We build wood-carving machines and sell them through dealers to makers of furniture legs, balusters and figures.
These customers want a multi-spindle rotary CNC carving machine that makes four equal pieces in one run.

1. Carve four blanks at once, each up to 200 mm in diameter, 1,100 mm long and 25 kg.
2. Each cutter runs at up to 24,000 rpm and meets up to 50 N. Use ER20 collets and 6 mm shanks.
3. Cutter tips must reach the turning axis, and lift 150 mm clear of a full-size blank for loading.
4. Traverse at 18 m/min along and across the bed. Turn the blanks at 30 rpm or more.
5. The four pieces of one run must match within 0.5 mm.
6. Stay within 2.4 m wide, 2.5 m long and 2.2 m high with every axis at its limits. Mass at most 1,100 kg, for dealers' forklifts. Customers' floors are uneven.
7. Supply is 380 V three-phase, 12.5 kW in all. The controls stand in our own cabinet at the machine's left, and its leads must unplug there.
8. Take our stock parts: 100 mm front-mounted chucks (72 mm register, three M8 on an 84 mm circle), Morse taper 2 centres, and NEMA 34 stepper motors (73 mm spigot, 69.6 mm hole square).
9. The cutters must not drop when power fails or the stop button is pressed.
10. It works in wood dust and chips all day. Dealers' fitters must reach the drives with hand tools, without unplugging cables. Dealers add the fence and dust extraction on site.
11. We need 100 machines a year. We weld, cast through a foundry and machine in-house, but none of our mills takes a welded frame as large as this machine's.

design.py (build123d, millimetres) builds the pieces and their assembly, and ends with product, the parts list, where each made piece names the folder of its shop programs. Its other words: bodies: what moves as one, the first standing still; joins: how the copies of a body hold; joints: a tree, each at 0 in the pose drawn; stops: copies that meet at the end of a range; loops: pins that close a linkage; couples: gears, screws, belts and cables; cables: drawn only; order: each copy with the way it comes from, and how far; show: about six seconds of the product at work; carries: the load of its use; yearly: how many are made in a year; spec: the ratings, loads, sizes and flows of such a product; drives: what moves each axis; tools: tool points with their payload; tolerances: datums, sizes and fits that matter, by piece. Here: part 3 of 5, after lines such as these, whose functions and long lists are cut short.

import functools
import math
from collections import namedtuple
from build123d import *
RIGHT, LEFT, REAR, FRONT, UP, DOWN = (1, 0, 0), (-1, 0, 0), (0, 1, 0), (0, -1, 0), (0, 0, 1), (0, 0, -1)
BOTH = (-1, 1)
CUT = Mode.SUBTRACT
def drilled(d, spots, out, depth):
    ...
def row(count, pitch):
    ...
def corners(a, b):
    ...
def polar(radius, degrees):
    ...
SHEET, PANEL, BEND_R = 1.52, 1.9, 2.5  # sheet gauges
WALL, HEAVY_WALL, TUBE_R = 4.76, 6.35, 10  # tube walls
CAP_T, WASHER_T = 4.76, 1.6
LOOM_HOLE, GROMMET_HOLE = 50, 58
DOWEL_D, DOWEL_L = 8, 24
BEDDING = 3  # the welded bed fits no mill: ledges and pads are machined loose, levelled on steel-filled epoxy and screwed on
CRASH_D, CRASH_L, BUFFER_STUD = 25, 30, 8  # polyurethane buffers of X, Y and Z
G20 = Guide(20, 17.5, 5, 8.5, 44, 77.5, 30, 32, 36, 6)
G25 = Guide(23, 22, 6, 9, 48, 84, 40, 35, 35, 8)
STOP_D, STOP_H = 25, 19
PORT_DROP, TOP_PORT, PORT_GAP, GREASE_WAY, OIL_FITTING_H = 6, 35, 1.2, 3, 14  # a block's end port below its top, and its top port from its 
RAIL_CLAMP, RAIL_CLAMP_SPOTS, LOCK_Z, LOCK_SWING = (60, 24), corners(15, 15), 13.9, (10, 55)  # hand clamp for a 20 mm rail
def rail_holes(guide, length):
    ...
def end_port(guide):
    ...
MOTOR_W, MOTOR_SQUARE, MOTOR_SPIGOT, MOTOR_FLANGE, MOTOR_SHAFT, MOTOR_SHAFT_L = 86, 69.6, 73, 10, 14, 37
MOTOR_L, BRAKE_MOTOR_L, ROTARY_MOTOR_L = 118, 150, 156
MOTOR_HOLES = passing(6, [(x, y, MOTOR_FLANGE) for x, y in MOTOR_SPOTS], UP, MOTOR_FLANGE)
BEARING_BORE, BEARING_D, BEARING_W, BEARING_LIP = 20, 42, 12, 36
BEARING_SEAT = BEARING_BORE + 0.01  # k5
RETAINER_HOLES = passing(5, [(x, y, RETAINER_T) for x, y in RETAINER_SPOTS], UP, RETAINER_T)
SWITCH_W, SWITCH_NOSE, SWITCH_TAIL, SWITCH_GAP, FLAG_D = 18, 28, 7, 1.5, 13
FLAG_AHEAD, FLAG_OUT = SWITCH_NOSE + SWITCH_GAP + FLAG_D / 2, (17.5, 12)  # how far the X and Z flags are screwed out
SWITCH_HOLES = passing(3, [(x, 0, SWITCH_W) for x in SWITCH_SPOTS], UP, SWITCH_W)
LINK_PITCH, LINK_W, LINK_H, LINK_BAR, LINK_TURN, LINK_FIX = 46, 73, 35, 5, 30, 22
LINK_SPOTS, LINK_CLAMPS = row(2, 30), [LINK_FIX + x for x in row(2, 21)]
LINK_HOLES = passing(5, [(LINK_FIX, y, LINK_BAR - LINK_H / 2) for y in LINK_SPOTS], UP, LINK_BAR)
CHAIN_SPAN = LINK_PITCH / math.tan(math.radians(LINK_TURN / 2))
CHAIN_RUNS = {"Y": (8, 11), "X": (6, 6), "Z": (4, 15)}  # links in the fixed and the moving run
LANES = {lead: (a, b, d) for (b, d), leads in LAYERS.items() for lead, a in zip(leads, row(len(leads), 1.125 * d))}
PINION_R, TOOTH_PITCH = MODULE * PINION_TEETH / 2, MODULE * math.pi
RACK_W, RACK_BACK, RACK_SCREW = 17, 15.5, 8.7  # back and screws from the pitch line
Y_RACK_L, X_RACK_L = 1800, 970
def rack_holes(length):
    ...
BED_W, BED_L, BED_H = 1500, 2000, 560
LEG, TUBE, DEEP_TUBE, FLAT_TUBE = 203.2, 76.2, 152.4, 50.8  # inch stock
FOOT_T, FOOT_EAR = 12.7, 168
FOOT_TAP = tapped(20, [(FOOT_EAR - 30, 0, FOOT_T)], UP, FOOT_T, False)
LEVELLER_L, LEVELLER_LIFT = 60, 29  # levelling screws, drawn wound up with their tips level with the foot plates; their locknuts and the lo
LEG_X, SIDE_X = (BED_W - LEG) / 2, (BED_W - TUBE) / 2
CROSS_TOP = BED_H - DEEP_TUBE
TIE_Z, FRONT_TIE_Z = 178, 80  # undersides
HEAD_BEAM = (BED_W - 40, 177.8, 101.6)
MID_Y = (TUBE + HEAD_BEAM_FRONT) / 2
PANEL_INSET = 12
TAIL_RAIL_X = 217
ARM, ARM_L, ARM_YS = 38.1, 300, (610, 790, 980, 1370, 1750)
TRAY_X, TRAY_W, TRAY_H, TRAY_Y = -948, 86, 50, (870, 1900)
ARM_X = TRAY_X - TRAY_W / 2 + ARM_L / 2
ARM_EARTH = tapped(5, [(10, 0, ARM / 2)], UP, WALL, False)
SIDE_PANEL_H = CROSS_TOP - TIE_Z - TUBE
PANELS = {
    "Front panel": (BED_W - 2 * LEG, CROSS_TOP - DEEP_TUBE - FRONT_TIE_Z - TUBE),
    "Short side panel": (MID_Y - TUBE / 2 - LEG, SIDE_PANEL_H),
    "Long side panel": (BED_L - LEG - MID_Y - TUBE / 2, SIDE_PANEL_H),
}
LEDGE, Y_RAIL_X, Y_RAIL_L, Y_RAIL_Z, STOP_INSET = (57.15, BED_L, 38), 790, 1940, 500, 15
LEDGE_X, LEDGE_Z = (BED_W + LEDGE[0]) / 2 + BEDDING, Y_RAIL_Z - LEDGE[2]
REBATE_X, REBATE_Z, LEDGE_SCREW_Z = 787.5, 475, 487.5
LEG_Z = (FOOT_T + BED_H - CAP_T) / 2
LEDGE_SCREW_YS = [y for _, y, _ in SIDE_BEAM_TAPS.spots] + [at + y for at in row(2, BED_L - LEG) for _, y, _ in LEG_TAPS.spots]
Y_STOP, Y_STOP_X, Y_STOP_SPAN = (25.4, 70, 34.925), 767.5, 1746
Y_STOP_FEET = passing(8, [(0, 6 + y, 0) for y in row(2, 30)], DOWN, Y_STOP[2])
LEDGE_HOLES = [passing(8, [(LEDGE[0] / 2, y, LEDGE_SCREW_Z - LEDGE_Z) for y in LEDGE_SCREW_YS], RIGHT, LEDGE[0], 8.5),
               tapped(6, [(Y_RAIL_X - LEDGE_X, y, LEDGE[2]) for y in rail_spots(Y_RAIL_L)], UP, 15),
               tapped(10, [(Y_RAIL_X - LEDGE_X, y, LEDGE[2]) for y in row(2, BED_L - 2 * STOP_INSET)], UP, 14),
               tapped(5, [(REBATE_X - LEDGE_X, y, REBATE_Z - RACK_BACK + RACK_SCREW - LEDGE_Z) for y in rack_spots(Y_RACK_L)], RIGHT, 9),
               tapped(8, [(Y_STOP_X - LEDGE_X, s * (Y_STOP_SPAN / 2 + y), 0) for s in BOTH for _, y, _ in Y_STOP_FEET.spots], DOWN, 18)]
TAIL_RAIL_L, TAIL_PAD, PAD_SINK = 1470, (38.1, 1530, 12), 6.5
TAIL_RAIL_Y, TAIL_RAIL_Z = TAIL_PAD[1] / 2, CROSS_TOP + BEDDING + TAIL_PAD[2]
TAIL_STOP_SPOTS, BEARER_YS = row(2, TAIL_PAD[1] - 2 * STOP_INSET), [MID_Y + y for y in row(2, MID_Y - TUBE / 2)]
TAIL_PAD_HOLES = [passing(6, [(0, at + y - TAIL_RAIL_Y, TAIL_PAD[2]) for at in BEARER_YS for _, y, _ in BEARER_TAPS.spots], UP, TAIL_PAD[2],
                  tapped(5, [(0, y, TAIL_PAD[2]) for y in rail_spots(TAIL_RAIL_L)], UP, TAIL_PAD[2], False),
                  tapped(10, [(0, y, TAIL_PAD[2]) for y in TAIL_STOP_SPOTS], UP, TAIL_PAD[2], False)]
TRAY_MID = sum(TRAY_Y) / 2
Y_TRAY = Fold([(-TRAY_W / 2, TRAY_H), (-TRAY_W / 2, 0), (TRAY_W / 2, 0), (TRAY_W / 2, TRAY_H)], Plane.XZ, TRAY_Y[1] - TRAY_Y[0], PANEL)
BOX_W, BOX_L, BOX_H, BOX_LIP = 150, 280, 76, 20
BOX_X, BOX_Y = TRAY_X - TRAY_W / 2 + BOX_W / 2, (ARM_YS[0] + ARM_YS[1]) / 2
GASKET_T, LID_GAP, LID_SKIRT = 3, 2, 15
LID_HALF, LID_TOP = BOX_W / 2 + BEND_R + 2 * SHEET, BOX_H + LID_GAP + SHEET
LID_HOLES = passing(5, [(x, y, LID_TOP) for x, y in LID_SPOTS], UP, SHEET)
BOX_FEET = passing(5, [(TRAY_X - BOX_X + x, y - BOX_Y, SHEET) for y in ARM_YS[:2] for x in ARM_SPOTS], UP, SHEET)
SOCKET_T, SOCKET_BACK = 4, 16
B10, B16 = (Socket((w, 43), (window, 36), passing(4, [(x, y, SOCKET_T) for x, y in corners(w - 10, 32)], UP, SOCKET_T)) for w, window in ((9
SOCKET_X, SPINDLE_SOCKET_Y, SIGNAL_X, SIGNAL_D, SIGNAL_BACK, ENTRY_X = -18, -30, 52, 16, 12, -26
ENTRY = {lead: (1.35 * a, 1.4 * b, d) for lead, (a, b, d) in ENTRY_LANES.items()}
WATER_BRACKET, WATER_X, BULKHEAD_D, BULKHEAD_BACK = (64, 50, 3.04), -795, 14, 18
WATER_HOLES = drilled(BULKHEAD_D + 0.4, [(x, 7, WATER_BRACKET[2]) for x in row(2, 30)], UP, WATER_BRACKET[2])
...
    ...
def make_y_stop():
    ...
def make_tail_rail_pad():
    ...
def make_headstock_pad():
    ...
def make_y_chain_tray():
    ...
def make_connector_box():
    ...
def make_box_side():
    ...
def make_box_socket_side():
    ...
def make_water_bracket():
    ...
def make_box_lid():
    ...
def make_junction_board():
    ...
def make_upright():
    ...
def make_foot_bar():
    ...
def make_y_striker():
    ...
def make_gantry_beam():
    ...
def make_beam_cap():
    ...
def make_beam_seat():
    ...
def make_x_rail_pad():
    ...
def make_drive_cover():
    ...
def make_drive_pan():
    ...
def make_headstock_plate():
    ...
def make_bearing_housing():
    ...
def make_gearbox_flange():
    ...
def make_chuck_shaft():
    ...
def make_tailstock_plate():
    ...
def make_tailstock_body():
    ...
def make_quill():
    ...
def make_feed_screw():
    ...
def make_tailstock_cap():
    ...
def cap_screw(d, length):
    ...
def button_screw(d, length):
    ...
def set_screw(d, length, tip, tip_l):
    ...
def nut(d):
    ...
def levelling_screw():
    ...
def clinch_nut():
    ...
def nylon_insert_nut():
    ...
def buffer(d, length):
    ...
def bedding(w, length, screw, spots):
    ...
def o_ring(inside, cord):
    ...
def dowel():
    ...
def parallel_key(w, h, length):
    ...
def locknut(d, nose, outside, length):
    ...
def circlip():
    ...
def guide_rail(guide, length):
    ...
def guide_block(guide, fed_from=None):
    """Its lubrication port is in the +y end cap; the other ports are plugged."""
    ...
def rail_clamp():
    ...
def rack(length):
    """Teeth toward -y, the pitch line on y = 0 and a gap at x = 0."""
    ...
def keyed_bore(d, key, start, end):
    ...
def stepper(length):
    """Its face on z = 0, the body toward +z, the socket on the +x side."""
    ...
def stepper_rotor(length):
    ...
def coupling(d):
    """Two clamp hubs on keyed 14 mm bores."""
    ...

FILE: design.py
def ball_screw():
    low, high, top = Z_FLOATING + FLOAT + BEARING_W - Z_FIXED, Z_POCKET, Z_SCREW_TOP - Z_FIXED
    return round_piece([(0, low - 15), (BEARING_SEAT, low - 15), (BEARING_SEAT, low), (Z_SCREW_D, low), (Z_SCREW_D, high), (BEARING_SEAT, high), (BEARING_SEAT, Z_BLOCK[2] - 3),
                        (BEARING_BORE, Z_BLOCK[2] - 2), (BEARING_BORE, Z_BLOCK[2] + 14), (MOTOR_SHAFT, Z_BLOCK[2] + 14), (MOTOR_SHAFT, top), (0, top)])


def ball_nut():
    with BuildPart() as piece:
        turned([(Z_SCREW_D + 0.1, -NUT_FLANGE), (NUT_FLANGE_D, -NUT_FLANGE), (NUT_FLANGE_D, 0), (NUT_D - 0.03, 0), (NUT_D - 0.03, 41), (Z_SCREW_D + 0.1, 41)])
        slab(NUT_FLANGE_D, 48, 100, Mode.INTERSECT)
        drill(NUT_HOLES, NUT_PORT)
    return piece.part


def spindle():
    with BuildPart() as body:
        turned([(25.1, -16), (52, -16), (56, -12), (56, -4), (SPINDLE_D - 4, -4), (SPINDLE_D, 0), (SPINDLE_D, SPINDLE_L - 22), (SPINDLE_D - 2, SPINDLE_L - 21),
                (SPINDLE_D, SPINDLE_L - 20), (SPINDLE_D, SPINDLE_L - 2), (SPINDLE_D - 4, SPINDLE_L), (0, SPINDLE_L), (0, 160), (40.6, 160), (40.6, 50), (25.1, 50)])
        turned([(0, 0), (24, 0), (24, 6), (20, 6), (20, 22), (14, SPINDLE_PLUG_H), (0, SPINDLE_PLUG_H)], (*SPINDLE_PLUG, SPINDLE_L))
        for x, y in SPINDLE_FITTINGS:
            prism(Pos(x, y) * hexagon(13), SPINDLE_L, SPINDLE_L + FITTING_H)
        for x, y in (polar(33, 45 + 90 * k) for k in range(4)):  # the nose cap's sunk screws
            turned([(7, 0), (8, 0), (8, 4), (7, 4)], (x, y, -4), mode=CUT)
            prism(Pos(x, y) * hexagon(3), -4, -2, mode=CUT)
    return body.part


def spindle_rotor():
    socket = [(d, COLLET_END + z) for d, z in ((0, 36), (COLLET[3][0], 36), COLLET[3], COLLET[2], (NOSE_THREAD, COLLET[2][1]))]
    return round_piece([*socket, (NOSE_THREAD, 50.1), (40, 50.1), (40, 159.9), (0, 159.9)])


def collet():
    length = COLLET[-1][1]
    with BuildPart() as piece:
        turned([(CUTTER_D, 0), *COLLET, (CUTTER_D, length)])
        for k in range(4):  # slit from each end in turn
            with Locations((0, 0, length / 2 + 4 * BOTH[k % 2])):
                Box(NOSE_THREAD, 0.6, length, rotation=(0, 0, 45 * k), mode=CUT)
    return piece.part


def collet_nut():
    with BuildPart() as piece:
        turned([(0, 8), (30, 8), (34, 10), (34, 19), (0, 19)])
        prism(hexagon(29), 0, 10)
        turned([(0, 0), *COLLET[:2], (NOSE_THREAD, COLLET[1][1]), (NOSE_THREAD, 19), (0, 19)], mode=CUT)
    return piece.part


def cutter():
    return round_piece([(0, -CUTTER_OUT), (1, 0.3 - CUTTER_OUT), (CUTTER_D, 30 - CUTTER_OUT), (CUTTER_D, 25), (0, 25)])

def worm_case(motor_flange=False):
    with BuildPart() as case:
        prism(Pos(0, (CASE_UP - CASE_DOWN) / 2) * oblong(CASE_W, CASE_UP + CASE_DOWN, 10), -CASE_L / 2, CASE_L / 2, Plane.XZ)
        rod(CASE_SPIGOT - 0.04, -CASE_L / 2 - 3, CASE_L / 2 + 3, way=REAR)
        for y in row(5, 13):  # cooling ribs
            slab(CASE_W, (y - 3.5, y + 3.5), (CASE_UP - 9, CASE_UP), CUT)
        for x, y in corners(2, 2):  # pockets over the foot holes
            slab((28 * x, CASE_W * x), (28 * y, CASE_L * y), (CASE_FOOT - CASE_DOWN, -62), CUT)
        rod(54, -CASE_FLANGE if motor_flange else -CASE_W / 2 - 5, CASE_W / 2 + 5, (0, 0, -WORM_DROP), RIGHT)
        if motor_flange:
            prism(Pos(0, -WORM_DROP) * oblong(MOTOR_W, MOTOR_W, 5), -CASE_FLANGE, 12 - CASE_FLANGE, Plane.YZ)
            turned([(0, -CASE_FLANGE), (MOTOR_SPIGOT, -CASE_FLANGE), (MOTOR_SPIGOT, 3 - CASE_FLANGE), (25, 3 - CASE_FLANGE), (25, 0), (0, 0)], (0, 0, -WORM_DROP), RIGHT, CUT)
            drill(CASE_MOTOR_TAPS)
        rod(40.1, -CASE_L, CASE_L, way=REAR, mode=CUT)
        rod(82, -12.1, 12.1, way=REAR, mode=CUT)
        rod(MOTOR_SHAFT + 0.1, -CASE_W, CASE_W, (0, 0, -WORM_DROP), RIGHT, CUT)
        rod(25, -30.1, 30.1, (0, 0, -WORM_DROP), RIGHT, CUT)
        drill(CASE_HOLES, CASE_FACE_TAPS)
    return case.part


def worm(hollow=False, through=True):
    # The driven end is plain: each chuck is turned into phase with its neighbour, and the coupling's hub is then clamped
    with BuildPart() as piece:
        rod(23, 4 - CASE_FLANGE if hollow else -30, 30)
        rod(MOTOR_SHAFT, 0 if hollow else -WORM_END, WORM_END if through else CASE_W / 2)
        if through:
            slab((0, MOTOR_SHAFT / 2 + 2), KEY, (WORM_END - 19, WORM_END - 1))
        if hollow:
            keyed_bore(MOTOR_SHAFT, KEY, 4 - CASE_FLANGE, MOTOR_SHAFT_L + 2 - CASE_FLANGE)
    return piece.part


def worm_wheel():
    end = CASE_L / 2 + 2.5
    with BuildPart() as wheel:
        turned([(WHEEL_BORE, -end), (40, -end), (40, -12), (76, -12), (76, 12), (40, 12), (40, end), (WHEEL_BORE, end)])
        slab((0, WHEEL_BORE / 2 + 3.3), WHEEL_KEY[0], 2 * end, CUT)
    return wheel.part


def chuck():
    """Its back on z = 0, the jaws toward -z."""
    # The key and scroll move the jaws; they are drawn fixed
    with BuildPart() as piece:
        turned([(22, -CHUCK_L), (CHUCK_D - 0.6, -CHUCK_L), (CHUCK_D, 0.3 - CHUCK_L), (CHUCK_D, 0), (CHUCK_RECESS + 1, 0), (CHUCK_RECESS, -0.5), (CHUCK_RECESS, -3.5), (22, -3.5)])
        jaw = outlined([(r, -CHUCK_L - z) for r, z in ((13, -6), (55, -6), (55, 7), (41, 7), (41, 13), (27, 13), (27, 20), (13, 20))])
        for angle in (30, 150, 270):
            prism(jaw, -7, 7, Plane.XZ.rotated((0, 0, angle)))
            prism(Pos(0, -20) * oblong(8, 8), CHUCK_D / 2 - 10, CHUCK_D / 2, Plane.YZ.rotated((0, 0, angle + 25)), CUT)  # key sockets
        drill(CHUCK_HOLES)
    return piece.part


def live_centre():
    small = MORSE_D - MORSE_TAPER * MORSE_L
    return round_piece([(0, -MORSE_L), (small, -MORSE_L), (MORSE_D, 0), (MORSE_D, 4), (40, 4), (40, 30), (32, 36), (18.1, 36), (18.1, 28), (26.1, 28), (26.1, 12), (0, 12)])


def centre_point():
    return round_piece([(0, 12.1), (26, 12.1), (26, 27.9), (18, 27.9), (18, 42), (0.6, 57), (0, 57)])


def handwheel():
    rim_z = WHEEL_HUB[0] + 2
    with BuildPart() as wheel:
        rod(24, *WHEEL_HUB)
        turned([(WHEEL_D - 12 + 2 * a, rim_z + b) for a, b in (polar(6, 22.5 + 45 * k) for k in range(8))])
        with Locations((0, 0, rim_z + 1)):
            with PolarLocations(WHEEL_D / 4 + 1, 3, start_angle=90):
                Box(WHEEL_D / 2 - 16, 9, 5)
        turned([(0, 0), (8, 0), (8, 12), (14, 34), (10, 42), (0, 42)], (0, WHEEL_D / 2 - 6, rim_z), DOWN)
        rod(JOURNAL, *WHEEL_HUB, mode=CUT)
        drill(WHEEL_TAP)
    return wheel.part


def lever_screw(d, length, handle):
    """Its tip on z = 0, the handle toward +x."""
    with BuildPart() as lever:
        turned([(0, 0), (d - 1.5, 0), (d, 0.75), (d, length), (d + 4, length), (d + 4, length + 4), (d + 8, length + 4), (d + 8, length + 20), (d + 4, length + 23), (0, length + 23)])
        prism(outlined([(0, length + 8), (handle, length + 24), (handle, length + 31), (0, length + 20)], 2), -4.5, 4.5, Plane.XZ)
    return lever.part


def home_switch():
    with BuildPart() as switch:
        prism(Pos(0, (SWITCH_NOSE - SWITCH_TAIL) / 2) * oblong(SWITCH_W, SWITCH_NOSE + SWITCH_TAIL, 1.5), 0, SWITCH_W)
        drill(SWITCH_HOLES)
    return switch.part


@functools.cache
def chain_link(pins=True, eyes=True):
    """Pins at x = 0, eyes a pitch further on; an end link lacks one of them and is screwed down by its lower bar."""
    r, inside, middle = LINK_H / 2 - 0.3 * (pins and eyes), LINK_W / 2 - 8, LINK_W / 2 - 4
    start, end = r + 0.5 if pins else 8, LINK_PITCH - r - 0.5 if eyes else 36
    nose = [polar(r, 90 + 30 * k) for k in range(7)]
    with BuildPart() as link:
        for s in BOTH:
            slab((start, end), (s * (inside - 0.3), s * LINK_W / 2), LINK_H)
            if pins:
                prism(outlined([*nose, (start, -r), (start, r)]), *sorted((s * inside, s * (middle - 0.15))), Plane.XZ)
                rod(9, inside, middle + 0.9, way=(0, s, 0))
            if eyes:
                prism(outlined([*[(LINK_PITCH - x, z) for x, z in nose], (end, -r), (end, r)]), *sorted((s * (middle + 0.15), s * LINK_W / 2)), Plane.XZ)
                rod(9.3, -LINK_W, LINK_W, (LINK_PITCH, 0, 0), REAR, CUT)
        slab((8, 36), 2 * inside - 0.6, (-r, LINK_BAR - r))
        if pins and eyes:
            slab((8, 36), 2 * inside - 0.6, (r - LINK_BAR, r))
        else:
            drill(LINK_HOLES)
    return link.part


def cable_clamp():
    with BuildPart() as clamp:
        slab(7, LINK_W - 16.6, LINK_H - 2 * LINK_BAR)
        for y, z, d in LANES.values():
            rod(d, -LINK_BAR, LINK_BAR, (0, y, z), RIGHT, CUT)
    return clamp.part


def wiring_duct():
    with BuildPart() as duct:
        slab(DUCT[0], DUCT[1], (0, DUCT[2]))
        slab(DUCT[0], DUCT[1] - 2 * DUCT_WALL, (DUCT_WALL, DUCT[2]), CUT)
        with Locations(*[(x, 0, DUCT[2] / 2 + 1) for x in row(64, 18)]):
            Box(7, DUCT[1], DUCT[2] - 10, mode=CUT)
        slots([(0, x) for x, _, _ in DUCT_HOLES.spots], DUCT_HOLES.d, 12, 0, DUCT_WALL, Plane.XY.rotated((0, 0, 90)))
    return duct.part


def inlet(socket, columns, rows, pin):
    """It has the pins, so that the cabinet's live cable ends in shrouded contacts."""
    (w, h), (window_w, window_h) = socket.flange, socket.window
    with BuildPart() as piece:
        prism(oblong(w, h, 4), 0, SOCKET_T)
        prism(oblong(w - 20, h, 5), SOCKET_T, 28)
        prism(oblong(window_w - 1, window_h - 1, 2), -SOCKET_BACK, 0)
        prism(oblong(window_w, window_h, 3), 14, 28, mode=CUT)
        with Locations((0, 0, 14)):
            with GridLocations(0.8 * window_w / columns, 0.8 * window_h / rows, columns, rows):
                Box(pin, pin, 16)
        drill(socket.holes)
    return piece.part


def signal_connector():
    with BuildPart() as piece:
        turned([(0, -SIGNAL_BACK), (SIGNAL_D, -SIGNAL_BACK), (SIGNAL_D, 0), (19, 0), (19, 2), (SIGNAL_D, 2), (SIGNAL_D, 9), (13, 9), (13, 1), (0, 1)])
        for x, y in [(0, 0), *(polar(4, 360 * k / 7) for k in range(7))]:
            rod(1, 1, 7, (x, y, 0))
    return piece.part


def panel_nut(d):
    return plate(hexagon(d + 3), 4, drilled(d, [(0, 0, 4)], UP, 4))


def entry_plate():
    return plate(oblong(*B10.flange, 4), SOCKET_T, B10.holes, *[drilled(d, [(x, y, SOCKET_T)], UP, SOCKET_T) for x, y, d in ENTRY.values()])


def lid_gasket():
    with BuildPart() as gasket:
        slab(BOX_W + 2 * SHEET, BOX_L, (LID_TOP - SHEET - GASKET_T, LID_TOP - SHEET))
        slab(BOX_W - 12, BOX_L - 2 * BOX_LIP, (0, LID_TOP), CUT)
        drill(LID_HOLES._replace(depth=SHEET + GASKET_T))
    return gasket.part


def earth_bar():
    w, _, h = EARTH_BAR
    with BuildPart() as bar:
        add(flat_bar(EARTH_BAR, EARTH_FEET, drilled(4.2, [(w / 2, y, h / 2) for y in EARTH_WAYS], RIGHT, w)))
        for y in EARTH_WAYS:  # terminal screws
            rod(5.5, h, h + 4, (0, y, 0))
    return bar.part


def water_bulkhead():
    with BuildPart() as fitting:
        rod(BULKHEAD_D, -BULKHEAD_BACK, 14)
        prism(hexagon(17), 0, 6)
        rod(6, -BULKHEAD_BACK, 14, mode=CUT)
    return fitting.part


def grommet(hole, wall):
    return round_piece([(hole - 4, -2), (hole - 1, -2), (hole + 1.6, 0), (hole, 0), (hole, wall), (hole + 4, wall), (hole + 4, wall + 2), (hole - 4, wall + 2)])


def oil_pump():
    """Its back on z = 0, the tank toward -y."""
    with BuildPart() as pump:
        slab(100, (-60, 10), (0, 3))
        prism(Pos(0, 43) * oblong(100, 80, 8), 12, 60, Plane.XZ)
        prism(Pos(0, 44) * oblong(92, 72, 12), 60, 165, Plane.XZ)
        rod(12, -12, 0, (0, 0, PUMP_OUTLET), REAR)
        rod(28, -12, -4, (16, 0, 60), REAR)  # filler cap
        drill(PUMP_HOLES)
    return pump.part


def oil_fitting():
    with BuildPart() as fitting:
        rod(6, -5, 0)
        prism(hexagon(8), 0, OIL_FITTING_H)
        rod(2.5, -5, OIL_FITTING_H, mode=CUT)
    return fitting.part


def grease_nipple():
    with BuildPart() as nipple:
        turned([(0, -5), (6, -5), (6, 3), (4.5, 5), (6.5, 7.5), (4.5, 10), (0, 10)])
        prism(hexagon(7), 0, 3)
        rod(2.5, -5, 10, mode=CUT)  # its check ball isn't drawn
    return nipple.part


# ================================================================ where the copies stand

def facing(at, z, x=None):
    return Plane(at, x_dir=x, z_dir=z).location


def heads(places, holes, lift=0):
    """Screws standing in these holes of each place."""
    return [p * facing(Vector(s) + Vector(holes.out) * (lift - holes.sink), holes.out) for p in places for s in holes.spots]


def tails(places, holes, lift=0):
    """Nuts or screws at the far end of these holes."""
    return [p * facing(Vector(s) - Vector(holes.out) * (holes.depth + lift), -Vector(holes.out)) for p in places for s in holes.spots]


def pins(places, holes):
    """Dowels that stand half out of these holes' mouths."""
    return tails(places, holes, -holes.depth - DOWEL_L / 2)


def on(places, *offsets):
    return [p * o for p in places for o in offsets]


def outward(s, x, y, z):
    """At side s of the bed: y up, z outward."""
    return facing((s * x, y, z), (s, 0, 0), (0, s, 0))


def handed(s, x, y, z):
    """The right-hand piece, turned round for the left."""
    return Pos(s * x, y, z) * Rot(0, 0, 90 - 90 * s)


CHAINS = {"Y": facing((TRAY_X, Y_CHAIN_END + (CHAIN_RUNS["Y"][1] - CHAIN_RUNS["Y"][0]) * LINK_PITCH, Y_CHAIN_Z), UP, REAR),
          "X": facing((HEAD_X + X_CHAIN_END, SADDLE_Y + X_CHAIN_Y, X_CHAIN_Z), UP, RIGHT),
          "Z": facing((HEAD_X, Z_CHAIN_Y, Z_CHAIN_Z), FRONT, UP)}


def headings(axis, travel=0):
    """The way that each link of a chain points when its axis has moved so far."""
    fixed, moving = CHAIN_RUNS[axis]
    return [min(max((k + 1 - fixed - travel / 2 / LINK_PITCH) * LINK_TURN, 0), 180) for k in range(fixed + 180 // LINK_TURN - 1 + moving)]


def chain_places(axis):
    places, x, z = [], 0, 0
    for angle in headings(axis):
        places.append(CHAINS[axis] * Pos(x, 0, z) * Rot(0, -angle, 0))
        x, z = x + polar(LINK_PITCH, angle)[0], z + polar(LINK_PITCH, angle)[1]
    return places


AT = {}

# Bed
legs = [handed(s, LEG_X, y, 0) for s in BOTH for y in (LEG / 2, BED_L - LEG / 2)]
AT["Foot plate"] = legs
AT["Levelling screw"] = heads(legs, FOOT_TAP, LEVELLER_L - FOOT_T)
AT["Leg"] = on(legs, Pos(0, 0, LEG_Z))
AT["Leg cap"] = on(legs, Pos(0, 0, BED_H - CAP_T))
AT["Side beam"] = [handed(s, SIDE_X, BED_L / 2, BED_H - DEEP_TUBE / 2) for s in BOTH]
AT["Side tie"] = [Pos(s * SIDE_X, BED_L / 2, TIE_Z + TUBE / 2) for s in BOTH]
AT["Side post"] = [Pos(s * SIDE_X, MID_Y, CROSS_TOP - SIDE_PANEL_H / 2) for s in BOTH]
AT["End beam"] = [Pos(0, y, CROSS_TOP - DEEP_TUBE / 2) for y in (TUBE / 2, BED_L - TUBE / 2)]
AT["Front tie"] = [Pos(0, TUBE / 2, FRONT_TIE_Z + TUBE / 2)]
AT["Middle beam"] = [Pos(0, MID_Y, CROSS_TOP - FLAT_TUBE / 2)]
AT["Middle tie"] = [Pos(0, MID_Y, TIE_Z + TUBE / 2)]
AT["Middle post"] = [Pos(0, MID_Y, (TIE_Z + TUBE + CROSS_TOP - FLAT_TUBE) / 2)]
AT["Headstock beam"] = [Pos(0, HEAD_BEAM_Y, CROSS_TOP - HEAD_BEAM[2] / 2)]
AT["Rail bearer"] = [Pos(s * TAIL_RAIL_X, y, CROSS_TOP - FLAT_TUBE / 2) for s in BOTH for y in BEARER_YS]
AT["Tray arm"] = [Pos(ARM_X, y, TIE_Z - ARM / 2) for y in ARM_YS]
AT["Lock bar"] = [Pos(0, LOCK_BAR_L / 2, CROSS_TOP + ARM / 2)]
AT["Front panel"] = [facing((0, PANEL_INSET, FRONT_TIE_Z + TUBE + PANELS["Front panel"][1] / 2), REAR, RIGHT)]
AT["Short side panel"] = [outward(s, BED_W / 2 - PANEL_INSET - PANEL, LEG + PANELS["Short side panel"][0] / 2, CROSS_TOP - SIDE_PANEL_H / 2) for s in BOTH]
AT["Long side panel"] = [outward(s, BED_W / 2 - PANEL_INSET - PANEL, BED_L - LEG - PANELS["Long side panel"][0] / 2, CROSS_TOP - SIDE_PANEL_H / 2) for s in BOTH]
AT["Rail ledge"] = [handed(s, LEDGE_X, BED_L / 2, LEDGE_Z) for s in BOTH]
AT["Ledge bedding"] = on(AT["Rail ledge"], facing((-LEDGE[0] / 2 - BEDDING, 0, LEDGE[2] / 2), RIGHT, UP))
AT["Ledge screw"] = heads(AT["Rail ledge"], LEDGE_HOLES[0])
AT["Tail rail pad"] = [Pos(s * TAIL_RAIL_X, TAIL_RAIL_Y, CROSS_TOP + BEDDING) for s in BOTH]
AT["Headstock pad"] = [handed(-s, 0, y, CROSS_TOP + BEDDING) for s, y in zip(BOTH, HEAD_PAD_YS)]
AT["Tail pad bedding"], AT["Headstock pad bedding"] = (on(AT[pad], Pos(0, 0, -BEDDING)) for pad in ("Tail rail pad", "Headstock pad"))
AT["Pad screw"] = heads(AT["Tail rail pad"], TAIL_PAD_HOLES[0]) + heads(AT["Headstock pad"], HEAD_PAD_HOLES[0])
AT["Y stop"] = [Pos(x, BED_L / 2 + y, LEDGE_Z - Y_STOP[2]) * Rot(0, 0, 180 * (y < 0)) for x, y in corners(2 * Y_STOP_X, Y_STOP_SPAN)]
AT["Y stop screw"] = heads(AT["Y stop"], Y_STOP_FEET)
AT["Y buffer"] = heads(AT["Y stop"], Y_STOP_TAP)
AT["Y rail"] = [Pos(s * Y_RAIL_X, BED_L / 2, Y_RAIL_Z) for s in BOTH]
AT["Y rail screw"] = heads(AT["Y rail"], rail_holes(G25, Y_RAIL_L))
AT["Y rack"] = [outward(s, REBATE_X, BED_L / 2, PINION_HEIGHT + PINION_R) for s in BOTH]
AT["Y rack screw"] = heads(AT["Y rack"], rack_holes(Y_RACK_L))
AT["Tail rail"] = [Pos(s * TAIL_RAIL_X, TAIL_RAIL_Y, TAIL_RAIL_Z) for s in BOTH]
AT["Tail rail screw"] = heads(AT["Tail rail"], rail_holes(G20, TAIL_RAIL_L))
AT["End stop"] = on(AT["Y rail"], *[Pos(0, y, 0) for y in row(2, BED_L - 2 * STOP_INSET)]) + on(AT["Tail rail"], *[Pos(0, y, 0) for y in TAIL_STOP_SPOTS])
AT["End stop screw"] = on(AT["End stop"], Pos(0, 0, STOP_H))

# Connector box and Y tray
AT["Y chain tray"] = [Pos(TRAY_X, TRAY_MID, TIE_Z)]
AT["Connector box"] = AT["Box lid"] = AT["Lid gasket"] = box_place = [Pos(BOX_X, BOX_Y, TIE_Z)]
AT["Box socket side"], AT["Box side"] = (on(box_place, outward(s, BOX_W / 2, 0, BOX_H / 2)) for s in BOTH)
AT["Box screw"] = heads(box_place, BOX_FEET)
AT["Lid screw"] = heads(box_place, LID_HOLES)
AT["Lid nut"] = tails(box_place, LID_HOLES, LID_GAP + SHEET)
AT["Base connector"] = on(box_place, facing((SOCKET_X, -BOX_L / 2, BOX_H / 2), FRONT, RIGHT))
AT["Spindle connector"] = on(AT["Box socket side"], Pos(-SPINDLE_SOCKET_Y, 0, SHEET))
AT["Entry plate"] = on(box_place, facing((ENTRY_X, BOX_L / 2, BOX_H / 2), REAR, LEFT))
AT["Connector screw"] = heads(AT["Base connector"] + AT["Entry plate"], B10.holes) + heads(AT["Spindle connector"], B16.holes)
AT["Connector nut"] = on(AT["Connector screw"], facing((0, 0, -SOCKET_T - SHEET), DOWN))
AT["Signal connector"] = on(box_place, facing((SIGNAL_X, -BOX_L / 2, BOX_H / 2), FRONT, RIGHT))
AT["Signal connector nut"] = on(AT["Signal connector"], facing((0, 0, -SHEET), DOWN))
AT["Water bracket"] = [facing((WATER_X, ARM_YS[1] + WATER_BRACKET[2] / 2, TIE_Z + WATER_BRACKET[1] / 2), FRONT, RIGHT)]
AT["Water bulkhead"] = heads(AT["Water bracket"], WATER_HOLES)
AT["Bulkhead nut"] = tails(AT["Water bracket"], WATER_HOLES)
AT["Junction board"] = on(box_place, Pos(*BOARD_AT, STANDOFF_H))
AT["Standoff"] = tails(AT["Junction board"], BOARD_HOLES)
AT["Board screw"] = heads(AT["Junction board"], BOARD_HOLES)
AT["Earth bar"] = on(box_place, Pos(EARTH_X, 0, SHEET))
AT["Earth screw"] = tails(AT["Earth bar"], EARTH_FEET, SHEET)
AT["Earth nut"] = heads(AT["Earth bar"], EARTH_FEET)

# Headstock
housings, shafts = ([facing((x, HOUSING_Y, A_Z), REAR, way) for x in STATIONS] for way in (RIGHT, DOWN))
cases = [Pos(x, CASE_Y, A_Z) for x in STATIONS]
worms = on(cases, facing((0, 0, -WORM_DROP), RIGHT, UP))
AT["Headstock plate"] = [Pos(0, HEAD_PLATE_Y, HEAD_PLATE_Z)]
AT["Headstock screw"] = heads(AT["Headstock plate"], HEAD_PLATE_HOLES[0])
AT["Headstock dowel"] = heads(AT["Headstock pad"], HEAD_PAD_HOLES[1], -DOWEL_L / 2)
AT["Station screw"] = heads(housings, HOUSING_FEET)
AT["Station dowel"] = pins(housings, HOUSING_DOWELS)
AT["Bearing housing"] = housings
AT["Gearbox flange"] = on(housings, Pos(0, 0, HOUSING_L))
AT["Gearbox screw"] = heads(AT["Gearbox flange"], FLANGE_HOLES[0])
AT["Gearbox flange screw"] = heads(housings, HOUSING_TIES)
AT["Taper bearing cup"] = AT["Taper bearing cone"] = on(shafts, Pos(0, 0, TAPER_ZS[0]), facing((0, 0, TAPER_ZS[1] + TAPER_W), DOWN))
AT["Circlip"] = on(AT["Taper bearing cup"], Pos(0, 0, TAPER_W))
AT["Lip seal"] = on(shafts, Pos(0, 0, 0.5))
AT["Chuck shaft"] = shafts
AT["Chuck shaft locknut"] = on(shafts, Pos(0, 0, TAPER_ZS[1] + TAPER_W))
AT["Wheel key"] = on(shafts, Pos(WHEEL_BORE / 2 - WHEEL_KEY_SUNK, 0, WHEEL_KEY_Z))
AT["Chuck"] = on(shafts, Pos(0, 0, CHUCK_SEAT))
AT["Chuck screw"] = heads(AT["Chuck"], CHUCK_HOLES)
AT["Input worm case"], AT["Worm case"] = cases[:1], cases[1:]
AT["Input worm"], AT["Worm"], AT["End worm"] = worms[:1], worms[1:-1], worms[-1:]
AT["Worm wheel"] = on(shafts, Pos(0, 0, CASE_Y - HOUSING_Y))
AT["Line coupling"] = on(worms[:-1], Pos(0, 0, (STATIONS[1] - STATIONS[0]) / 2))
AT["A motor"] = AT["A rotor"] = on(cases[:1], facing((-CASE_FLANGE, 0, -WORM_DROP), LEFT, UP))
AT["A motor screw"] = heads(AT["A motor"], MOTOR_HOLES)

# Tailstocks
barrels = [facing((x, BODY_Y, A_Z), REAR, RIGHT) for x in STATIONS]
AT["Tail guide block"] = [Pos(x, TAIL_Y + y, TAIL_RAIL_Z) for x, y in corners(2 * TAIL_RAIL_X, TAIL_BLOCK_SPAN)]
AT["Tailstock plate"] = [Pos(0, TAIL_Y, TAIL_PLATE_Z)]
AT["Tail block screw"] = heads(AT["Tailstock plate"], TAIL_PLATE_HOLES[0])
AT["Carriage lock"] = on(AT["Tailstock plate"], Pos(0, CARRIAGE_LOCK_Y, TAIL_PLATE[2] - CARRIAGE_LOCK_L))
AT["Rail clamp"] = [handed(s, TAIL_RAIL_X, TAIL_Y + y, TAIL_RAIL_Z) for s in BOTH for y in row(2, RAIL_CLAMP_SPAN)]
AT["Rail lock"] = [p * facing((G20.w / 2, 0, LOCK_Z), RIGHT, (0, *polar(1, LOCK_SWING[0] if s == end else 180 - LOCK_SWING[1]))) for p, (s, end) in zip(AT["Rail clamp"], corners(2, 2))]
AT["Tailstock body"] = [Pos(x, BODY_Y, TAIL_TOP) for x in STATIONS]
AT["Tailstock screw"] = heads(AT["Tailstock body"], BODY_FEET)
AT["Tailstock dowel"] = pins(AT["Tailstock body"], BODY_DOWELS)
AT["Quill"] = AT["Feed screw"] = AT["Tailstock cap"] = AT["Handwheel"] = barrels
AT["Tailstock cap screw"] = heads(barrels, END_CAP_HOLES)
AT["Handwheel set screw"] = heads(barrels, WHEEL_TAP)
AT["Quill key"] = on(barrels, facing((0, -KEYWAY_FLOOR - 16.2, QUILL_KEY_Z), FRONT))
AT["Quill lock"] = on(barrels, facing((QUILL_OUT[1][0] / 2, 0, QUILL_LOCK_Z), RIGHT, (0, -1, -1)))
AT["Live centre"] = AT["Centre point"] = on(barrels, Pos(0, 0, QUILL_Z[1]))

# Gantry
uprights = [outward(s, UPRIGHT_X, GANTRY_Y, PINION_HEIGHT) for s in BOTH]
x_rails = [facing((0, BEAM_FRONT - X_PAD[2], BEAM_MID + z), FRONT, UP) for z in row(2, X_RAIL_SPAN)]
AT["Y guide block"] = [Pos(x, FOOT_BAR_Y + y, Y_RAIL_Z) * Rot(0, 0, 180 * (y > 0)) for x, y in corners(2 * Y_RAIL_X, Y_BLOCK_SPAN)]
AT["Port O-ring"] = on(AT["Y guide block"], Pos(0, TOP_PORT, G25.height - PORT_GAP / 2))
AT["Foot bar"] = [handed(s, FOOT_BAR_X, FOOT_BAR_Y, FOOT_BAR_Z) for s in BOTH]
AT["Y block screw"] = heads(AT["Foot bar"], FOOT_BAR_HOLES[0])
AT["Foot bar screw"] = heads(AT["Foot bar"], FOOT_BAR_HOLES[1])
AT["Grease nipple"] = heads(housings, HOUSING_NIPPLE) + heads(AT["Foot bar"], GREASE_TAPS)
AT["Y striker"] = [facing((s * (UPRIGHT_X + GROOVE), GANTRY_Y - STRIKER_AHEAD, PINION_HEIGHT), (-s, 0, 0), REAR) for s in BOTH]
AT["Y striker screw"] = heads(AT["Y striker"], STRIKER_FEET)
AT["Upright"] = AT["Drive pan"] = AT["Drive cover"] = uprights
AT["Gantry beam"] = [Pos(0, GANTRY_Y, BEAM_MID)]
AT["Beam cap"] = [outward(s, BEAM_L / 2 - CAP_T, GANTRY_Y, BEAM_MID) for s in BOTH]
AT["Beam seat"] = [Pos(s * SEAT_X, GANTRY_Y, BEAM_Z - SEAT[2]) for s in BOTH]
AT["Beam screw"] = heads(AT["Beam seat"], SEAT_HOLES[0])
AT["Beam dowel"] = on(AT["Beam seat"], *[Pos(0, y, -DOWEL_L / 2) for y in SEAT_DOWELS])
AT["Beam grommet"] = heads(AT["Gantry beam"], BEAM_HOLES[1], -HEAVY_WALL)
AT["X rail pad"] = on(x_rails, Pos(0, 0, -X_PAD[2]))
AT["X rail"] = x_rails
AT["X rail screw"] = heads(x_rails, rail_holes(G20, X_RAIL_L))
AT["X rack"] = [Pos(0, SADDLE_Y + X_PINION + PINION_R, BEAM_TOP + RACK_PAD[2])]
AT["X rack pad"] = on(AT["X rack"], Pos(0, RACK_SCREW, -RACK_PAD[2]))
AT["X rack screw"] = heads(AT["X rack"], rack_holes(X_RACK_L))
AT["X stop"] = [handed(-s, -X_STOP_X, X_STOP_Y, BEAM_TOP) for s in BOTH]
AT["X stop screw"] = heads(AT["X stop"], X_STOP_FEET)
AT["X buffer"] = tails(AT["X stop"], X_STOP_TAP)
AT["X chain tray"] = [Pos(X_TRAY_X, BEAM_BACK, X_TRAY_Z)]
AT["X tray screw, thread lock"] = heads(AT["X chain tray"], X_TRAY_FEET)
AT["Drive cover end"] = on(uprights, *[Plane.YZ.offset(x).location for x in (-UPRIGHT_HALF - SHEET, UPRIGHT_HALF)])
AT["Shroud side"] = on(uprights, Pos(0, 0, SHROUD_CHEEK.width))
AT["Shroud cheek"] = on(uprights, *[Pos(0, 0, SHROUD_CHEEK.width / 2) * Rot(0, a, 0) for a in (0, 180)])
AT["Drive cover screw"] = [p for u in uprights for p in heads([u], PAN_HOLES) + on([u], *[Pos(x, y, SHROUD_OUT) for x, y in SHROUD_SCREWS])]
AT["Drive cover nut"] = tails(uprights, PAN_HOLES, SHEET)
AT["Drive pan screw"] = on(uprights, *[facing((s * (UPRIGHT_HALF + SHEET), y, z), (s, 0, 0)) for s in BOTH for y, z in COVER_SCREWS])

AT["Y chain bracket"] = [Pos(Y_BRACKET_X, Y_CHAIN_END + LINK_PITCH - LINK_FIX, Y_CHAIN_Z + CHAIN_SPAN + LINK_H / 2)]
AT["Grommet"] = on(uprights, facing((COVER_LOOM[0], COVER_WAIST + SHEET, COVER_LOOM[1]), FRONT))

# Reducers: left Y, right Y, X
reducers = on(uprights, Pos(0, 0, PAD_T)) + [Pos(HEAD_X, SADDLE_Y + X_PINION, SHELF_TOP)]
AT["Reducer plate"] = AT["Bearing cartridge"] = AT["Pinion shaft"] = AT["Pinion"] = AT["Large pulley"] = AT["Belt"] = reducers
AT["Reducer washer"] = on(reducers, *[Pos(x, y, REDUCER_T) for x, y in REDUCER_SPOTS])
AT["Reducer screw"] = on(AT["Reducer washer"], Pos(0, 0, WASHER_T))
AT["Mesh block"] = on(reducers, Pos(0, MESH_Y, 0))
AT["Mesh block screw"] = heads(AT["Mesh block"], MESH_FEET)
AT["Draw screw"] = heads(AT["Mesh block"], MESH_DRAW)
AT["Pinion bearing outer"] = AT["Pinion bearing inner"] = on(reducers, *[Pos(0, 0, z) for z in PINION_BEARINGS])
AT["Inner spacer"] = AT["Outer spacer"] = on(reducers, Pos(0, 0, PINION_BEARINGS[0] + BEARING_W))
AT["Pinion key"], AT["Pulley key"] = (on(reducers, Pos(SEAT_D / 2 - KEY_SUNK, 0, z)) for z, _ in (PINION_KEY, PULLEY_KEY))
AT["Shaft washer"] = on(reducers, facing((0, 0, PINION_Z[0]), DOWN), Pos(0, 0, PULLEY_Z[1]))
AT["Shaft screw, thread lock"] = on(AT["Shaft washer"], Pos(0, 0, 2))
AT["Motor bridge"] = on(reducers, Pos(0, BELT_CENTRES, REDUCER_T))
AT["Bridge washer"] = on(AT["Motor bridge"], *[Pos(x, y, BRIDGE_FOOT) for x, y in BRIDGE_SPOTS])
AT["Bridge screw"] = on(AT["Bridge washer"], Pos(0, 0, WASHER_T))
AT["Feed motor"] = AT["Feed rotor"] = on(AT["Motor bridge"], Pos(0, 0, BRIDGE_H))
AT["Feed motor screw"] = heads(AT["Feed motor"], MOTOR_HOLES)
AT["Motor pulley"] = on(reducers, Pos(0, BELT_CENTRES, 0))
AT["Pulley set screw, thread lock"] = heads(AT["Motor pulley"], PULLEY_TAP)

# Saddle
z_screw = [Pos(HEAD_X, Z_SCREW_Y, 0)]
cap_place = [Pos(HEAD_X, SADDLE_Y, SHELF_TOP)]
AT["X guide block"] = on(x_rails, *[Pos(0, -HEAD_X - x, 0) * Rot(0, 0, 180 * (x > 0)) for x in row(2, X_BLOCK_SPAN)])
AT["Saddle"] = [Pos(HEAD_X, SADDLE_Y, SADDLE_Z)]
AT["X block screw"] = heads(AT["Saddle"], SADDLE_HOLES[0])
AT["Shelf"] = [Pos(HEAD_X, SADDLE_Y, SHELF_Z)]
AT["Shelf screw"] = heads(AT["Saddle"], SADDLE_HOLES[1])
AT["Z rail"] = [facing((HEAD_X + s * Z_RAIL_X, Z_RAIL_Y, Z_RAIL_Z), FRONT, RIGHT) for s in BOTH]
AT["Z rail screw"] = heads(AT["Z rail"], rail_holes(G20, Z_RAIL_L))
AT["Z bearing block"] = on(z_screw, Pos(0, 0, Z_FIXED), Pos(0, 0, Z_FLOATING + Z_BLOCK[2]) * Rot(0, 180, 0))
AT["Bearing block screw"] = heads(AT["Z bearing block"], Z_BLOCK_HOLES[0])
AT["Thrust bearing outer"] = AT["Thrust bearing inner"] = on(z_screw, *[Pos(0, 0, Z_FIXED + Z_POCKET + k * BEARING_W) for k in range(2)])
AT["Floating bearing outer"] = AT["Floating bearing inner"] = on(z_screw, Pos(0, 0, Z_FLOATING + FLOAT))
AT["Bearing retainer"] = on(reducers, Pos(0, 0, CARTRIDGE_TOP)) + on(AT["Z bearing block"], Pos(0, 0, Z_BLOCK[2]))
AT["Cartridge screw"] = heads(AT["Bearing retainer"][:3], RETAINER_HOLES)
AT["Z retainer screw"] = heads(AT["Bearing retainer"][3:], RETAINER_HOLES)
AT["Ball screw"] = on(z_screw, Pos(0, 0, Z_FIXED))
AT["Z locknut"] = on(z_screw, Pos(0, 0, Z_FIXED + Z_BLOCK[2] - SHIM))
AT["Bearing shim"] = on(reducers, Pos(0, 0, CARTRIDGE_TOP - SHIM)) + AT["Z locknut"]
AT["Z coupling"] = on(z_screw, Pos(0, 0, Z_COUPLING_Z) * Rot(0, 0, 180))
AT["Z motor plate"] = [Pos(HEAD_X, SADDLE_Y, SADDLE_Z + SADDLE_H)]
AT["Z motor plate screw"] = heads(AT["Z motor plate"], Z_MOTOR_HOLES[0])
AT["Z motor"] = AT["Z rotor"] = on(z_screw, Pos(0, 0, Z_MOTOR_Z) * Rot(0, 0, 180))
AT["Z motor screw"] = heads(AT["Z motor"], MOTOR_HOLES)
AT["Chain post"] = [facing((HEAD_X, SADDLE_Y, POST_Z), REAR, LEFT)]
AT["Chain post screw, thread lock"] = heads(AT["Chain post"], POST_FEET)
AT["Oil distributor"] = [facing((HEAD_X + x, y, z), REAR, LEFT) for y, (x, z) in ((SADDLE_Y, OILER_AT), (SLIDE_Y, SLIDE_OILER_AT))]
AT["Distributor screw"] = heads(AT["Oil distributor"], OILER_HOLES)
AT["Head cap"] = AT["Head hood"] = cap_place
AT["Head cap side"] = AT["Head hood side"] = on(cap_place, *[Plane.YZ.offset(x).location for x in (-HEAD_W / 2 - SHEET, HEAD_W / 2)])
AT["Hood rest"] = on(cap_place, *[handed(-s, -HEAD_W / 2, HOOD_REST_Y, 0) for s in BOTH])
AT["Head cap screw"] = on(cap_place, *[facing((s * (HEAD_W / 2 + SHEET), y, z), (s, 0, 0)) for s in BOTH for y, z in HOOD_SCREWS + CAP_SCREWS])
AT["Oil pump"] = on(AT["Shelf"], facing((PUMP_X, SHELF[1], SHELF[2] / 2), REAR, LEFT))
AT["Oil grommet"] = on(AT["Head hood side"], Pos(*HOOD_OIL_HOLE, 0))
AT["Pump screw, thread lock"] = heads(AT["Oil pump"], PUMP_HOLES)

# Slide
AT["Z guide block"] = on(AT["Z rail"], *[Pos(0, z - Z_RAIL_Z, 0) * Rot(0, 0, 180 * k) for k, z in enumerate(Z_GUIDES)])
AT["Slide plate"] = [Pos(HEAD_X, SLIDE_Y, SLIDE_Z)]
AT["Z block screw"] = heads(AT["Slide plate"], SLIDE_HOLES[0])
AT["Nut housing"] = AT["Ball nut"] = on(z_screw, Pos(0, 0, NUT_Z))
AT["Z buffer"] = [p for holes in NUT_HOUSING_HOLES[2:] for p in heads(AT["Nut housing"], holes)]
AT["Nut shim"] = on(AT["Nut housing"], facing((0, NUT_SEAT, NUT_HOUSING[2] / 2), FRONT, RIGHT))
AT["Oil fitting"] = heads(AT["X guide block"] + AT["Z guide block"], end_port(G20)) + heads(AT["Ball nut"], NUT_PORT)
AT["Nut housing screw"] = heads(AT["Slide plate"], SLIDE_HOLES[1])
AT["Nut flange screw"] = heads(AT["Ball nut"], NUT_HOLES)
AT["Spindle crossbar"] = [Pos(HEAD_X, BAR_Y, BAR_Z)]
AT["Crossbar screw"] = tails(AT["Slide plate"], SLIDE_HOLES[2])
AT["Spindle clamp"] = [Pos(x, SPINDLE_Y, CLAMP_Z) for x in STATIONS]
AT["Clamp screw"] = tails(AT["Spindle clamp"], CLAMP_FEET)
AT["Slot nut"] = [facing(p.position, Plane(p).z_dir, RIGHT) for p in heads(AT["Slide plate"], SLIDE_HOLES[2], SLOT_LIP) + heads(AT["Spindle clamp"], CLAMP_FEET, SLOT_LIP)]
AT["Pinch screw"] = on(AT["Spindle clamp"], *[facing(at, FRONT) for at in PINCH_SPOTS[::2]])
AT["Pinch lever"] = [p * facing(PINCH_SPOTS[1], FRONT, RIGHT) * Pos(0, 0, -PINCH_L) * Rot(0, 0, angle) for p, angle in zip(AT["Spindle clamp"], PINCH_LEVERS)]
AT["Spindle"] = AT["Spindle rotor"] = [Pos(x, SPINDLE_Y, SPINDLE_Z) for x in STATIONS]
AT["Cutter"] = AT["Collet"] = AT["Collet nut"] = on(AT["Spindle"], Pos(0, 0, COLLET_END))
AT["Wiring duct"] = on(AT["Spindle crossbar"], Pos(0, 0, BAR[2] / 2))
AT["Duct screw"] = heads(AT["Wiring duct"], DUCT_HOLES)

# Earth leads end on bed, gantry, saddle and slide; their ring lugs and toothed washers aren't drawn
AT["Bonding screw"] = heads(AT["Tray arm"][2:3], ARM_EARTH) + heads(uprights[:1], UPRIGHT_EARTH) + heads(AT["Shelf"], SHELF_EARTH) + heads(AT["Slide plate"], SLIDE_EARTH)

# Home switches: left Y, right Y, X, Z, A
AT["Home switch"] = [*[facing((s * Y_RAIL_X, FOOT_BAR_Y - FOOT_BAR[1] / 2, FOOT_BAR_Z + Y_SWITCH_Z), FRONT, LEFT) for s in BOTH],
                     *on(AT["Shelf"], facing((*X_SWITCH, 0), DOWN, LEFT)), *on(AT["Z motor plate"], facing((*Z_SWITCH, 0), DOWN, REAR)),
                     *on(housings[:1], facing((0, A_SWITCH_Y, 0), DOWN, RIGHT))]
AT["Switch screw"] = heads(AT["Home switch"], SWITCH_HOLES)
AT["Flag nut"] = heads(AT["Gantry beam"], X_FLAG) + heads(AT["Slide plate"], Z_FLAG)
AT["Flag screw"] = [p * Pos(0, 0, out) for p, out in zip(AT["Flag nut"], FLAG_OUT)]
AT["A flag screw, thread lock"] = heads(shafts[:1], A_FLAG)

# Drag chains: Y, X, Z; the Z chain is screwed on by the inside of its loop
for axis in CHAINS:
    AT[f"{axis} chain link"] = chain_places(axis)[1:-1]
AT["Chain fixed end"], AT["Chain moving end"] = ([chain_places(axis)[k] * Rot(180 * (axis == "Z"), 0, 0) for axis in CHAINS] for k in (0, -1))
AT["Cable clamp"] = [chain_places(axis)[k] * Pos(x, 0, 0) for axis in CHAINS for k, x in zip((0, -1), LINK_CLAMPS)]
chain_ends = [p for pair in zip(AT["Chain fixed end"], AT["Chain moving end"]) for p in pair]  # the first three lie on sheet
AT["Chain bolt"], AT["Chain screw, thread lock"] = heads(chain_ends[:3], LINK_HOLES), heads(chain_ends[3:], LINK_HOLES)
AT["Chain nut"] = [p for end, sheet in zip(chain_ends, (Y_TRAY, Y_BRACKET, X_TRAY)) for p in tails([end], LINK_HOLES, sheet.t)]
AT["Chain block"] = on(AT["Shelf"], facing((X_CHAIN_FIX, X_CHAIN_Y, 0), DOWN, RIGHT)) + [facing((HEAD_X, SLIDE_FRONT, Z_CHAIN_FIX), FRONT, UP)]
AT["Chain block screw"] = heads(AT["Chain block"], CHAIN_BLOCK_HOLES[0])


def copies(name, piece):
    return [place * piece for place in AT[name]]


if __name__ == "__main__":
    assembly = Compound(children=[
        *copies("Foot plate", make_foot_plate()),  # Foot plate
        *copies("Levelling screw", levelling_screw()),  # Levelling screw
        *copies("Leg", make_leg()),  # Leg
        *copies("Leg cap", make_leg_cap()),  # Leg cap
        *copies("Side beam", make_side_beam()),  # Side beam
        *copies("Side tie", make_side_tie()),  # Side tie
        *copies("Side post", make_side_post()),  # Side post
        *copies("End beam", make_end_beam()),  # End beam
        *copies("Front tie", make_front_tie()),  # Front tie
        *copies("Middle beam", make_middle_beam()),  # Middle beam
        *copies("Middle tie", make_middle_tie()),  # Middle tie
        *copies("Middle post", make_middle_post()),  # Middle post
        *copies("Headstock beam", make_headstock_beam()),  # Headstock beam
        *copies("Rail bearer", make_rail_bearer()),  # Rail bearer
        *copies("Tray arm", make_tray_arm()),  # Tray arm
        *copies("Lock bar", make_lock_bar()),  # Lock bar
        *copies("Front panel", make_front_panel()),  # Front panel
        *copies("Short side panel", make_short_side_panel()),  # Short side panel
        *copies("Long side panel", make_long_side_panel()),  # Long side panel
        *copies("Rail ledge", make_rail_ledge()),  # Rail ledge
        *copies("Ledge bedding", bedding(LEDGE[2], LEDGE[1], 8, [(LEDGE_SCREW_Z - LEDGE_Z - LEDGE[2] / 2, y) for y in LEDGE_SCREW_YS])),  # Ledge bedding
        *copies("Ledge screw", cap_screw(8, 60)),  # Ledge screw
        *copies("Tail rail pad", make_tail_rail_pad()),  # Tail rail pad
        *copies("Headstock pad", make_headstock_pad()),  # Headstock pad
        *copies("Tail pad bedding", bedding(*TAIL_PAD[:2], 6, TAIL_PAD_HOLES[0].spots)),  # Tail pad bedding
        *copies("Headstock pad bedding", bedding(*HEAD_PAD[:2], 6, HEAD_PAD_HOLES[0].spots)),  # Headstock pad bedding
        *copies("Pad screw", cap_screw(6, 16)),  # Pad screw
        *copies("Y stop", make_y_stop()),  # Y stop
        *copies("Y stop screw", cap_screw(8, 50)),  # Y stop screw
        *copies("Y buffer", buffer(CRASH_D, CRASH_L)),  # Y buffer
        *copies("Y rail", guide_rail(G25, Y_RAIL_L)),  # Y rail
        *copies("Y rail screw", cap_screw(6, 25)),  # Y rail screw
        *copies("Y rack", rack(Y_RACK_L)),  # Y rack
        *copies("Y rack screw", cap_screw(5, 16)),  # Y rack screw
        *copies("Tail rail", guide_rail(G20, TAIL_RAIL_L)),  # Tail rail
        *copies("Tail rail screw", cap_screw(5, 16)),  # Tail rail screw
        *copies("End stop", ring(10.5, STOP_D, STOP_H)),  # End stop
        *copies("End stop screw", cap_screw(10, 30)),  # End stop screw
        *copies("Y chain tray", make_y_chain_tray()),  # Y chain tray
        *copies("Connector box", make_connector_box()),  # Connector box
        *copies("Box side", make_box_side()),  # Box side
        *copies("Box socket side", make_box_socket_side()),  # Box socket side
        *copies("Box lid", make_box_lid()),  # Box lid
        *copies("Lid gasket", lid_gasket()),  # Lid gasket
        *copies("Box screw", button_screw(5, 10)),  # Box screw
        *copies("Lid screw", button_screw(5, 10)),  # Lid screw
        *copies("Lid nut", clinch_nut()),  # Lid nut
        *copies("Base connector", inlet(B10, 7, 6, 1.6)),  # Base connector
        *copies("Spindle connector", inlet(B16, 8, 2, 2.5)),  # Spindle connector
        *copies("Signal connector", signal_connector()),  # Signal connector
        *copies("Signal connector nut", panel_nut(SIGNAL_D)),  # Signal connector nut
        *copies("Entry plate", entry_plate()),  # Entry plate
        *copies("Connector screw", cap_screw(4, 16)),  # Connector screw
        *copies("Connector nut", nut(4)),  # Connector nut
        *copies("Water bracket", make_water_bracket()),  # Water bracket
        *copies("Water bulkhead", water_bulkhead()),  # Water bulkhead
        *copies("Bulkhead nut", panel_nut(BULKHEAD_D)),  # Bulkhead nut
        *copies("Junction board", make_junction_board()),  # Junction board
        *copies("Standoff", ring(3, STANDOFF_D, STANDOFF_H)),  # Standoff
        *copies("Board screw", cap_screw(3, 6)),  # Board screw
        *copies("Earth bar", earth_bar()),  # Earth bar
        *copies("Earth screw", button_screw(5, 20)),  # Earth screw
        *copies("Earth nut", nylon_insert_nut()),  # Earth nut
        *copies("Headstock plate", make_headstock_plate()),  # Headstock plate
        *copies("Headstock screw", cap_screw(10, 20)),  # Headstock screw
        *copies("Headstock dowel", dowel()),  # Headstock dowel
        *copies("Station screw", cap_screw(8, 30)),  # Station screw
        *copies("Station dowel", dowel()),  # Station dowel
        *copies("Bearing housing", make_bearing_housing()),  # Bearing housing
        *copies("Taper bearing cup", round_piece([(50, 0), (TAPER_D, 0), (TAPER_D, TAPER_W), (44, TAPER_W)])),  # Taper bearing cup
        *copies("Taper bearing cone", round_piece([(TAPER_BORE, 0), (49.9, 0), (43.9, TAPER_W), (TAPER_BORE, TAPER_W)])),  # Taper bearing cone
        *copies("Circlip", circlip()),  # Circlip
        *copies("Lip seal", round_piece([(SEAL_BORE, 0), (TAPER_D, 0), (TAPER_D, 7), (51, 7), (51, 2), (42, 2), (42, 6), (SEAL_BORE, 5)])),  # Lip seal
        *copies("Chuck shaft", make_chuck_shaft()),  # Chuck shaft
        *copies("Chuck shaft locknut", locknut(TAPER_BORE, 38, 45, 9)),  # Chuck shaft locknut
        *copies("Wheel key", parallel_key(*WHEEL_KEY)),  # Wheel key
        *copies("Chuck", chuck()),  # Chuck
        *copies("Chuck screw", cap_screw(8, 50)),  # Chuck screw
        *copies("Input worm case", worm_case(True)),  # Input worm case
        *copies("Worm case", worm_case()),  # Worm case
        *copies("Input worm", worm(True)),  # Input worm
        *copies("Worm", worm()),  # Worm
        *copies("End worm", worm(through=False)),  # End worm
        *copies("Gearbox flange", make_gearbox_flange()),  # Gearbox flange
        *copies("Gearbox screw", cap_screw(8, 20)),  # Gearbox screw
        *copies("Gearbox flange screw", cap_screw(8, 60)),  # Gearbox flange screw
        *copies("Worm wheel", worm_wheel()),  # Worm wheel

        *copies("Line coupling", coupling(44)),  # Line coupling
        *copies("A motor", stepper(ROTARY_MOTOR_L)),  # A motor
        *copies("A rotor", stepper_rotor(ROTARY_MOTOR_L)),  # A rotor
        *copies("A motor screw", cap_screw(6, 20)),  # A motor screw
        *copies("Tail guide block", guide_block(G20)),  # Tail guide block
        *copies("Tailstock plate", make_tailstock_plate()),  # Tailstock plate
        *copies("Carriage lock", lever_screw(CARRIAGE_LOCK, CARRIAGE_LOCK_L, 55)),  # Carriage lock
        *copies("Tail block screw", cap_screw(5, 16)),  # Tail block screw
        *copies("Rail clamp", rail_clamp()),  # Rail clamp
        *copies("Rail lock", lever_screw(8, 24, 63)),  # Rail lock
        *copies("Tailstock body", make_tailstock_body()),  # Tailstock body
        *copies("Tailstock screw", cap_screw(8, 25)),  # Tailstock screw
        *copies("Tailstock dowel", dowel()),  # Tailstock dowel
        *copies("Quill", make_quill()),  # Quill
        *copies("Feed screw", make_feed_screw()),  # Feed screw
        *copies("Tailstock cap", make_tailstock_cap()),  # Tailstock cap
        *copies("Handwheel", handwheel()),  # Handwheel
        *copies("Tailstock cap screw", cap_screw(4, 16)),  # Tailstock cap screw
        *copies("Handwheel set screw", set_screw(6, 8, 4.8, 0.6)),  # Handwheel set screw
        *copies("Quill key", set_screw(8, 16, 5.5, 4)),  # Quill key
        *copies("Quill lock", lever_screw(8, 18, 62)),  # Quill lock
        *copies("Live centre", live_centre()),  # Live centre
        *copies("Centre point", centre_point()),  # Centre point
        *copies("Y guide block", guide_block(G25, "top")),  # Y guide block
        *copies("Port O-ring", o_ring(3, 1.5)),  # Port O-ring
        *copies("Foot bar", make_foot_bar()),  # Foot bar
        *copies("Y block screw", cap_screw(6, 30)),  # Y block screw
        *copies("Foot bar screw", cap_screw(10, 50)),  # Foot bar screw
        *copies("Grease nipple", grease_nipple()),  # Grease nipple
        *copies("Y striker", make_y_striker()),  # Y striker
        *copies("Y striker screw", cap_screw(8, 50)),  # Y striker screw
        *copies("Upright", make_upright()),  # Upright
        *copies("Drive pan", make_drive_pan()),  # Drive pan
        *copies("Drive cover", make_drive_cover()),  # Drive cover
        *copies("Gantry beam", make_gantry_beam()),  # Gantry beam
        *copies("Beam cap", make_beam_cap()),  # Beam cap
        *copies("Beam seat", make_beam_seat()),  # Beam seat
        *copies("Beam screw", cap_screw(10, 25)),  # Beam screw
        *copies("Beam dowel", dowel()),  # Beam dowel
        *copies("Beam grommet", grommet(LOOM_HOLE, HEAVY_WALL)),  # Beam grommet
        *copies("X rail pad", make_x_rail_pad()),  # X rail pad
        *copies("X rail", guide_rail(G20, X_RAIL_L)),  # X rail
        *copies("X rail screw", cap_screw(5, 16)),  # X rail screw
